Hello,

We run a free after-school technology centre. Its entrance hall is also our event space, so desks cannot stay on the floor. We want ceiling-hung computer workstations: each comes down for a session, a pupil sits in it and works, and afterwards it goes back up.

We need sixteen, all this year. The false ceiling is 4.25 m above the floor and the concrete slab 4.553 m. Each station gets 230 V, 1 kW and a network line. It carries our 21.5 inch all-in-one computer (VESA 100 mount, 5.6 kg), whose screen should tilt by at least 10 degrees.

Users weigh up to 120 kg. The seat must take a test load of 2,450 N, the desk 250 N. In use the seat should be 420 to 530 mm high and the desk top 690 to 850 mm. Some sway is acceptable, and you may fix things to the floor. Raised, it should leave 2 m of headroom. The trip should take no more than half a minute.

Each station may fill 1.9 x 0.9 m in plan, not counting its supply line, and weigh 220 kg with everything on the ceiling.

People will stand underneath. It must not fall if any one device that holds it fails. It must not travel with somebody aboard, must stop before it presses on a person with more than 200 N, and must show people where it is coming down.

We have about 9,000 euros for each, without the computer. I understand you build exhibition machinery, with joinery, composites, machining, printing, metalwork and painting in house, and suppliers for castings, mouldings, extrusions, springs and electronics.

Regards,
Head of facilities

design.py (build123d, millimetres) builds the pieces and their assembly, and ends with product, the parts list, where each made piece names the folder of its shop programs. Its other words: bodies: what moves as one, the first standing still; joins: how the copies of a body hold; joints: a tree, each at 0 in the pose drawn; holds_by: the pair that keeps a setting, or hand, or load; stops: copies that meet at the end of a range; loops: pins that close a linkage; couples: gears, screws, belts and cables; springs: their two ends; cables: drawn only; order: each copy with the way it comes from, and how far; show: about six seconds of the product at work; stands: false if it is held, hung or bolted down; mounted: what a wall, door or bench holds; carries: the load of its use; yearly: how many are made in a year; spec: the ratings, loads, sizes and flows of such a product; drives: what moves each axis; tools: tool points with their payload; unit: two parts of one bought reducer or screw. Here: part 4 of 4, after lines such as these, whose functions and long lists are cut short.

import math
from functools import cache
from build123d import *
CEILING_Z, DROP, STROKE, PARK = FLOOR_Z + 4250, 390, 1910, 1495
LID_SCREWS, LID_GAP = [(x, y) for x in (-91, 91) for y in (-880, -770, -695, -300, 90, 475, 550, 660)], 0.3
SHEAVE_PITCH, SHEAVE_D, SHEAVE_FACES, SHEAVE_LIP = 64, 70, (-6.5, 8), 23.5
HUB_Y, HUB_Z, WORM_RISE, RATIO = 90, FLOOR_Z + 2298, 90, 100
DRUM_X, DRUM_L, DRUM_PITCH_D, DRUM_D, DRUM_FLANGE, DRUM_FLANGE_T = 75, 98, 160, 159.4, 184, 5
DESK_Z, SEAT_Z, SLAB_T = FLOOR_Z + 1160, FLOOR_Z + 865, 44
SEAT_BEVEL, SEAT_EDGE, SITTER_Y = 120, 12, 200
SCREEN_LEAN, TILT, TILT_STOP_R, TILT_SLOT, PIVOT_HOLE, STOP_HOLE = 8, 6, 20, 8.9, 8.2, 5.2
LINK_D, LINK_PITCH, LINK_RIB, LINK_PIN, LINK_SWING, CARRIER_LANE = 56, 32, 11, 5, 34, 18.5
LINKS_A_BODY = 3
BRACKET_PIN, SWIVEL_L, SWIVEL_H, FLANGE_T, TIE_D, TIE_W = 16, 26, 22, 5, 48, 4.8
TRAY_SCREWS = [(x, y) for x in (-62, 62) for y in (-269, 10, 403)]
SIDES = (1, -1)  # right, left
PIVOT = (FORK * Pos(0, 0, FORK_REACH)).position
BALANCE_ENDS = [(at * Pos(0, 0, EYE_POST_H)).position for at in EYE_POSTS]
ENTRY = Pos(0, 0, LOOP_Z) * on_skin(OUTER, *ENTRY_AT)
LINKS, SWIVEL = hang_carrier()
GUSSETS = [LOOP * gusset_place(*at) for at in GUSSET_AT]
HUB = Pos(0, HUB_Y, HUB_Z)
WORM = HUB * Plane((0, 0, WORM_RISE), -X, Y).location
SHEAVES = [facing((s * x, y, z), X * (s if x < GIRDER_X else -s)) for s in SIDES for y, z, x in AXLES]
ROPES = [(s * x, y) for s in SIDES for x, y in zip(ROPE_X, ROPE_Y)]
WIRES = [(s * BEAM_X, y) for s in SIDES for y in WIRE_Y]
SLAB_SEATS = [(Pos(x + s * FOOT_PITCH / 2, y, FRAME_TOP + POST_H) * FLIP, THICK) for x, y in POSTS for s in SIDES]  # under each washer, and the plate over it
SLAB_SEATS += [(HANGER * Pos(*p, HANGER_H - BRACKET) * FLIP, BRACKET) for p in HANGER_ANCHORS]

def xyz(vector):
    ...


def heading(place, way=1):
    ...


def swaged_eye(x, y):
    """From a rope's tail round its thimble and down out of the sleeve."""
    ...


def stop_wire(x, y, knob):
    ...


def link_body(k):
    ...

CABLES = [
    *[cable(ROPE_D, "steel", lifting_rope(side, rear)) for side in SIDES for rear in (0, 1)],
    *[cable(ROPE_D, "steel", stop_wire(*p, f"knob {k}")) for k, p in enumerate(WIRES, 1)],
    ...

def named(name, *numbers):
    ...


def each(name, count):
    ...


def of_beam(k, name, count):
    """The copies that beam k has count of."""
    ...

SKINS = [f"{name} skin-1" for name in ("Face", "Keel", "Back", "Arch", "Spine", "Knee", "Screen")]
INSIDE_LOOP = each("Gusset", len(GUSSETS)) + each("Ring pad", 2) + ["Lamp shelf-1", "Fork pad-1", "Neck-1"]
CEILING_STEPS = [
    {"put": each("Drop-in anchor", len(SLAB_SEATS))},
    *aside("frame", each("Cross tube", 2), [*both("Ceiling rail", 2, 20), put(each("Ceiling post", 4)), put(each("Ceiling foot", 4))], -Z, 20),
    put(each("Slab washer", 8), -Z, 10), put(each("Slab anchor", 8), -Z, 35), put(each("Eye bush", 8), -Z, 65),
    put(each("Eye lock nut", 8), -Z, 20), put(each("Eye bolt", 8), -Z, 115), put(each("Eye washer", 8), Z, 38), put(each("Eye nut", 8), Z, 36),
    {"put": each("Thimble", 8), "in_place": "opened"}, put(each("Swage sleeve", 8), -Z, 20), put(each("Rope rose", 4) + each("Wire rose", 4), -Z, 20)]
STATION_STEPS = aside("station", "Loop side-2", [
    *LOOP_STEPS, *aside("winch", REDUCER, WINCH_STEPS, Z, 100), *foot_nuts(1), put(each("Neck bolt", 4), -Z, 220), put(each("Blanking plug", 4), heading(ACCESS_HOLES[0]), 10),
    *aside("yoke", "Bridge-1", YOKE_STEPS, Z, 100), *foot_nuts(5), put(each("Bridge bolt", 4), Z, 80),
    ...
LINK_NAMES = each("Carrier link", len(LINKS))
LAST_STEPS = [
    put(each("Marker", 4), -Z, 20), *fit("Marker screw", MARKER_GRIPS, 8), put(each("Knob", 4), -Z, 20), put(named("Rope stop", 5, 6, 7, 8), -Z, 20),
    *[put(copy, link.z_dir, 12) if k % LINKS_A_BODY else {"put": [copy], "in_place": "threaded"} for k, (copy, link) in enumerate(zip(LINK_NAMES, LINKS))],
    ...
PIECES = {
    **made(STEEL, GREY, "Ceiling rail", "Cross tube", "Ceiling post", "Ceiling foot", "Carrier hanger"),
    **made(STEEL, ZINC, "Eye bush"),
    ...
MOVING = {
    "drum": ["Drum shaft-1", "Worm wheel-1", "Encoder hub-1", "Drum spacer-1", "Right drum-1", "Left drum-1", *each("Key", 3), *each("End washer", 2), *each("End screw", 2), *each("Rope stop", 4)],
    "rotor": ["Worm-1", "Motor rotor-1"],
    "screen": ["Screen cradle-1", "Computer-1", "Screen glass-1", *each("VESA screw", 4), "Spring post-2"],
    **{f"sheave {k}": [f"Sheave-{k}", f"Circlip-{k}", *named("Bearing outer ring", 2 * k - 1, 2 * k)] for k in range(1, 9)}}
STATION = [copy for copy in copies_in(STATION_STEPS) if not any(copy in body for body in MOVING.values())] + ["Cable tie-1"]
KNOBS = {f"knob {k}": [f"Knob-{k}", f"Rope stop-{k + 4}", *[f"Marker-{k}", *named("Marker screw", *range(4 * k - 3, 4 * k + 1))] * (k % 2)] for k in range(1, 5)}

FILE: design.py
CHAIN = {link_body(k): LINK_NAMES[k:k + LINKS_A_BODY] for k in range(0, len(LINKS), LINKS_A_BODY)}
CHAIN[link_body(len(LINKS) - 1)].append("Swivel ball-1")
CLINCHED = {
    "Spine skin-1": each("Backrest nut", 4), "Screen skin-1": each("Cover nut", 4), "Knee skin-1": named("Cover nut", 5, 6, 7, 8), "Face skin-1": ["Earth stud-3"],
    "Loop side-1": named("Support nut", 1, 2, 3), "Loop side-2": named("Support nut", 4, 5, 6), "Service cover-1": each("Driver nut", 2) + ["Earth stud-1"],
    "Lamp hatch-1": named("Driver nut", 3, 4),
    "Right beam-1": of_beam(1, "Lid nut", len(LID_SCREWS)) + of_beam(1, "Switch nut", 2) + of_beam(1, "Limit nut", 2) + each("Tray nut", len(TRAY_SCREWS)) + ["Earth stud-4"],
    "Left beam-1": of_beam(2, "Lid nut", len(LID_SCREWS)) + of_beam(2, "Switch nut", 2) + of_beam(2, "Limit nut", 2) + ["Earth stud-5"],
    "Beam lid-1": ["Earth stud-6"], "Beam lid-2": ["Earth stud-7"],
    "Electronics tray-1": each("Board standoff", 4) + ["Earth stud-2"], "Carrier hanger-1": each("Carrier nut", 4) + each("Plug nut", 4)}
ROPE_A_DEGREE = math.pi * DRUM_PITCH_D / 360


def link_hinge(k):
    before = LINKS[k - 1].z_dir if k else heading(ENTRY)
    bent = round(math.degrees(math.asin(before.cross(LINKS[k].z_dir).dot(LINKS[k].x_dir))))
    return {"name": link_body(k), "type": "hinge", "on": link_body(k - 1) if k else "station", "moves": link_body(k), "at": xyz(LINKS[k].origin), "axis": xyz(LINKS[k].x_dir),
            "range": [-LINK_SWING - bent, LINK_SWING - bent], "limp": True}


def lift_to(drop, seconds):
    sheaves = {f"sheave {k + 1}": round((-1, 1, -1, 1)[k % 4] * drop * 360 / (math.pi * SHEAVE_PITCH)) for k in range(8)}
    return {"move": {"drum": int(drop / ROPE_A_DEGREE), **sheaves}, "seconds": seconds}


product = {
    "name": "Ceiling-hung rising workstation",
    "yearly": 16,
    "pieces": PIECES,
    "bodies": {"ceiling": ["Ceiling rail-1"], "station": STATION, **MOVING, **KNOBS, **CHAIN},
    # Screws on the winch, the neck, the flags and the furniture go in with thread locker, and so do the spring posts and the lamp barrels
    "joins": [
        *[[rail, tube, "weld"] for rail in each("Ceiling rail", 2) for tube in each("Cross tube", 2)],
        *[[f"Ceiling post-{k}", other, "weld"] for k in range(1, 5) for other in (f"Ceiling rail-{(k + 1) // 2}", f"Ceiling foot-{k}")],
        *[[f"Thimble-{k}", f"Eye bolt-{k}", "linked"] for k in range(1, 9)],
        *[[f"Knob-{k}", f"Rope stop-{k + 4}", "rests"] for k in range(1, 5)],
        *[[copy, side, "weld"] for side in each("Loop side", 2) for copy in [*SKINS, "Seat plate-1"]],
        *[[SKINS[a], SKINS[b], "weld"] for a, b in ((0, 1), (1, 2), (3, 4), (4, 5), (5, 6), (6, 3))],
        # What lies inside the loop is welded while its right side is still off, and then to that side through the slots
        *[[copy, side, "weld"] for side in each("Loop side", 2) for copy in INSIDE_LOOP],
        *[[copy, SKINS[k], "weld"] for copy, k in zip(each("Gusset", len(GUSSETS)) + each("Ring pad", 2) + ["Fork pad-1"], (0, 0, 0, 0, 1, 2, 2, 2, 0, 0, 6))],
        *[[copy, sheet, "press"] for sheet, fasteners in CLINCHED.items() for copy in fasteners],
        *[[f"Grommet-{k}", f"Bulkhead-{k}", "snap"] for k in range(1, 7)],
        ["Exit gland-1", "Back skin-1", "snap"], *[[plug, "Arch skin-1", "snap"] for plug in each("Blanking plug", 4)],
        *[[f"Keeper shell-{k}", f"Keeper cheek-{k}", "weld"] for k in (1, 2)],
        ["Keyboard-1", "Desk-1", "rests"], ["Mouse pad-1", "Desk-1", "rests"], ["Mouse-1", "Mouse pad-1", "rests"],
        # The seams round the girders' caps and the beams' ends are welded out to the edge, ground flush and rounded before the coat
        *[[copy, f"{hand} girder-1", "weld"] for k, hand in enumerate(("Right", "Left"), 1) for copy in ["Bridge-1", f"{hand} beam-1", *of_beam(k, "Girder cap", 2)]],
        *[[copy, f"{hand} beam-1", "weld"] for k, hand in enumerate(("Right", "Left"), 1) for copy in of_beam(k, "Beam end", 2) + of_beam(k, "Bulkhead", 3)],
        *[[f"Duct clip-{k}", f"Cable duct-{k}", "snap"] for k in (1, 2)],
        *[[f"Bearing outer ring-{k}", f"Sheave-{(k + 1) // 2}", "press"] for k in range(1, 17)],
        *[[f"{clip}-{k}", f"{seat}-{k}", "snap"] for clip, seat in (("Circlip", "Sheave"), ("Sleeve clip", "Sheave sleeve")) for k in range(1, 9)],
        ["Cable tie-1", "Carrier bracket-1", "tie"], ["Cable tie-2", "Swivel socket-1", "tie"],
        *[[a, b, "snap"] for body in CHAIN.values() for a, b in zip(body, body[1:])]],
    "joints": [
        # The station hangs on four ropes, of which 'at' names one, and it can sway on them
        {"name": "lift", "type": "cord", "on": "ceiling", "moves": "station", "at": swaged_eye(*ROPES[0])[-1][1], "axis": [0, 0, -1], "range": [DROP - STROKE, DROP]},
        {"name": "drum", "type": "hinge", "on": "station", "moves": "drum", "at": xyz(HUB.position), "axis": [-1, 0, 0],
         "range": [int((DROP - STROKE) / ROPE_A_DEGREE), int(DROP / ROPE_A_DEGREE)]},
        {"name": "rotor", "type": "hinge", "on": "station", "moves": "rotor", "at": xyz(WORM.position), "axis": [0, 1, 0]},
        {"name": "screen tilt", "type": "hinge", "on": "station", "moves": "screen", "at": xyz(PIVOT), "axis": [1, 0, 0], "range": [-TILT, TILT],
         "holds_by": ["Friction washer-1", "Screen cradle-1"]},
        *[{"name": f"sheave {k}", "type": "hinge", "on": "station", "moves": f"sheave {k}", "at": xyz(at.position), "axis": [1, 0, 0]} for k, at in enumerate(SHEAVES, 1)],
        # The stop wires keep their length: a knob moves only if a hand lifts it
        *[{"name": name, "type": "cord", "on": "ceiling", "moves": name, "at": [at for body, at, _ in stop_wire(*p, name) if body == "ceiling"][-1], "axis": [0, 0, -1], "range": [-50, 0]} for name, p in zip(KNOBS, WIRES)],
        *[link_hinge(k) for k in range(0, len(LINKS), LINKS_A_BODY)]],
    "stops": [{"joint": "screen tilt", "at": s * TILT, "between": ["Screen cradle-1", "Tilt stop-1"]} for s in SIDES],
    "springs": [{"copy": "Balance spring-1", "from": ["station", xyz(BALANCE_ENDS[0])], "to": ["screen", xyz(BALANCE_ENDS[1])]}],
    "loops": [{"between": [link_body(len(LINKS) - 1), "ceiling"], "type": "ball", "at": xyz(SWIVEL.offset(SWIVEL_L).origin), "axis": [0, 0, 1]}],
    "couples": [{"follows": "lift", "drive": "drum", "ratio": ROPE_A_DEGREE, "drum": "Right drum-1"},  # the left drum winds the other two ropes
                {"follows": "rotor", "drive": "drum", "ratio": RATIO, "between": ["Worm-1", "Worm wheel-1"], "unit": True}],
    # 5.1 N m at 1400 rpm through 100:1 at 59% gives 300 N m, of which the reducer is rated for 270; the inverter gives 150% for starting
    # As on a stage hoist, either spring-applied brake holds the load alone, and the reducer is rated for twice the station that hangs over people
    "drives": [{"joint": "drum", "by": ["Motor stator-1", "Motor rotor-1"], "rated": 270, "peak": 400, "speed": 84, "brake": True}],
    # The seat's load is held at rest. The four load pins read the ropes' upright pull, and the board sums them: more than 10 kg aboard blocks travel,
    # wherever it sits, and a fall of 150 N in the sum (something underneath) or a rope that pulls less than 100 N stops the way down
    "tools": [{"on": "Seat-1", "at": [0, SITTER_Y, SEAT_Z], "payload_kg": 120}],
    "carries": [{"on": ["Seat-1"], "newtons": 1200}, {"on": ["Desk-1"], "newtons": 250}],
    # Supply: 230 V 50 Hz from the wall cabinet (30 mA residual-current breaker, keyed hold-to-run panel, stop buttons), through the ceiling plug, the carrier and its plug.
    #   Hoist feed 230 V 10 A -> hoist cable and plug -> fused terminal block -> inverter (4.2 A out, 6.3 A peak; motor 3.5 A, 5.3 A peak) and 24 V supply.
    #   First motor brake 205 V 0.2 A: the inverter's brake relay -> rectifier -> safety relay, which breaks the DC side. The motor's cable has two cores for its thermostat.
    #   Computer feed 230 V, 6 A breaker in the cabinet -> panel socket -> computer (0.6 A).  Lamp feed 230 V, 2 A breaker -> lamp driver -> lamp socket -> two LED lamps, 350 mA each.
    #   24 V 3.1 A from the supply -> safety relay (0.1 A) and control board (0.4 A with its sensors) -> "brake" output (1.7 A at most) -> safety relay -> second motor brake (1.3 A).
    #   Board inputs: encoder (RS-485), four load pins (4-20 mA), four travel sensors, the inverter's running signal and the second brake's release switch.
    #   "bus" takes the panel's commands; "inverter" sets direction and the creep speed, 15 mm/s over the last 100 mm each way.
    #   Stop circuit, two hard-wired channels: hold-to-run key, stop buttons, both whisker switches, both lower limit switches and the board's "enable" relay
    #   -> safety relay -> the inverter's safe torque off and both friction brakes. The enable relay drops when the program stops pulsing it: on a hang, on overspeed,
    #   on a load fault, or on motion that wasn't commanded. A fitter's key in the cabinet drives off a final limit.
    #   The front knobs trip the lower limits 5 mm under the working position, and carry the station at 10.
    #   The whiskers meet the ceiling 100 mm above the end of the stroke, with 6.5 of the 7 grooves filled.
    #   Earth: the bond to the loop's stud and on to the service cover; the hoist feed's core to the tray, the yoke and on to both beam lids; the ropes carry none.
    #   The front and rear lids and the lamp hatch cover only low voltage and sheathed cable.
    # Cable lugs, ties inside the beams, the slack behind the service cover and the printed film on the floor aren't drawn
    "cables": CABLES,
    "order": CEILING_STEPS + STATION_STEPS + LAST_STEPS,
    "show": [{"light": True, "seconds": 0.3}, lift_to(-PARK, 2.4), lift_to(0, 2.4),
             *[{"move": {"screen tilt": angle}, "seconds": 0.5} for angle in (-TILT, TILT, 0)]],
    "stands": False,
    # The roses are stuck to the false ceiling
    "mounted": [*each("Ceiling foot", 4), *each("Drop-in anchor", len(SLAB_SEATS)), "Carrier hanger-1", *each("Rope rose", 4), *each("Wire rose", 4)],
    "spec": {"grams": 205000, "volts": 230, "watts": 1000, "mates": [["Screen cradle-1", "VESA 100"]],
             "loads": [{"on": "Seat-1", "newtons": 2450, "way": [0, 0, -1], "at": [0, SITTER_Y, SEAT_Z]}]},
}
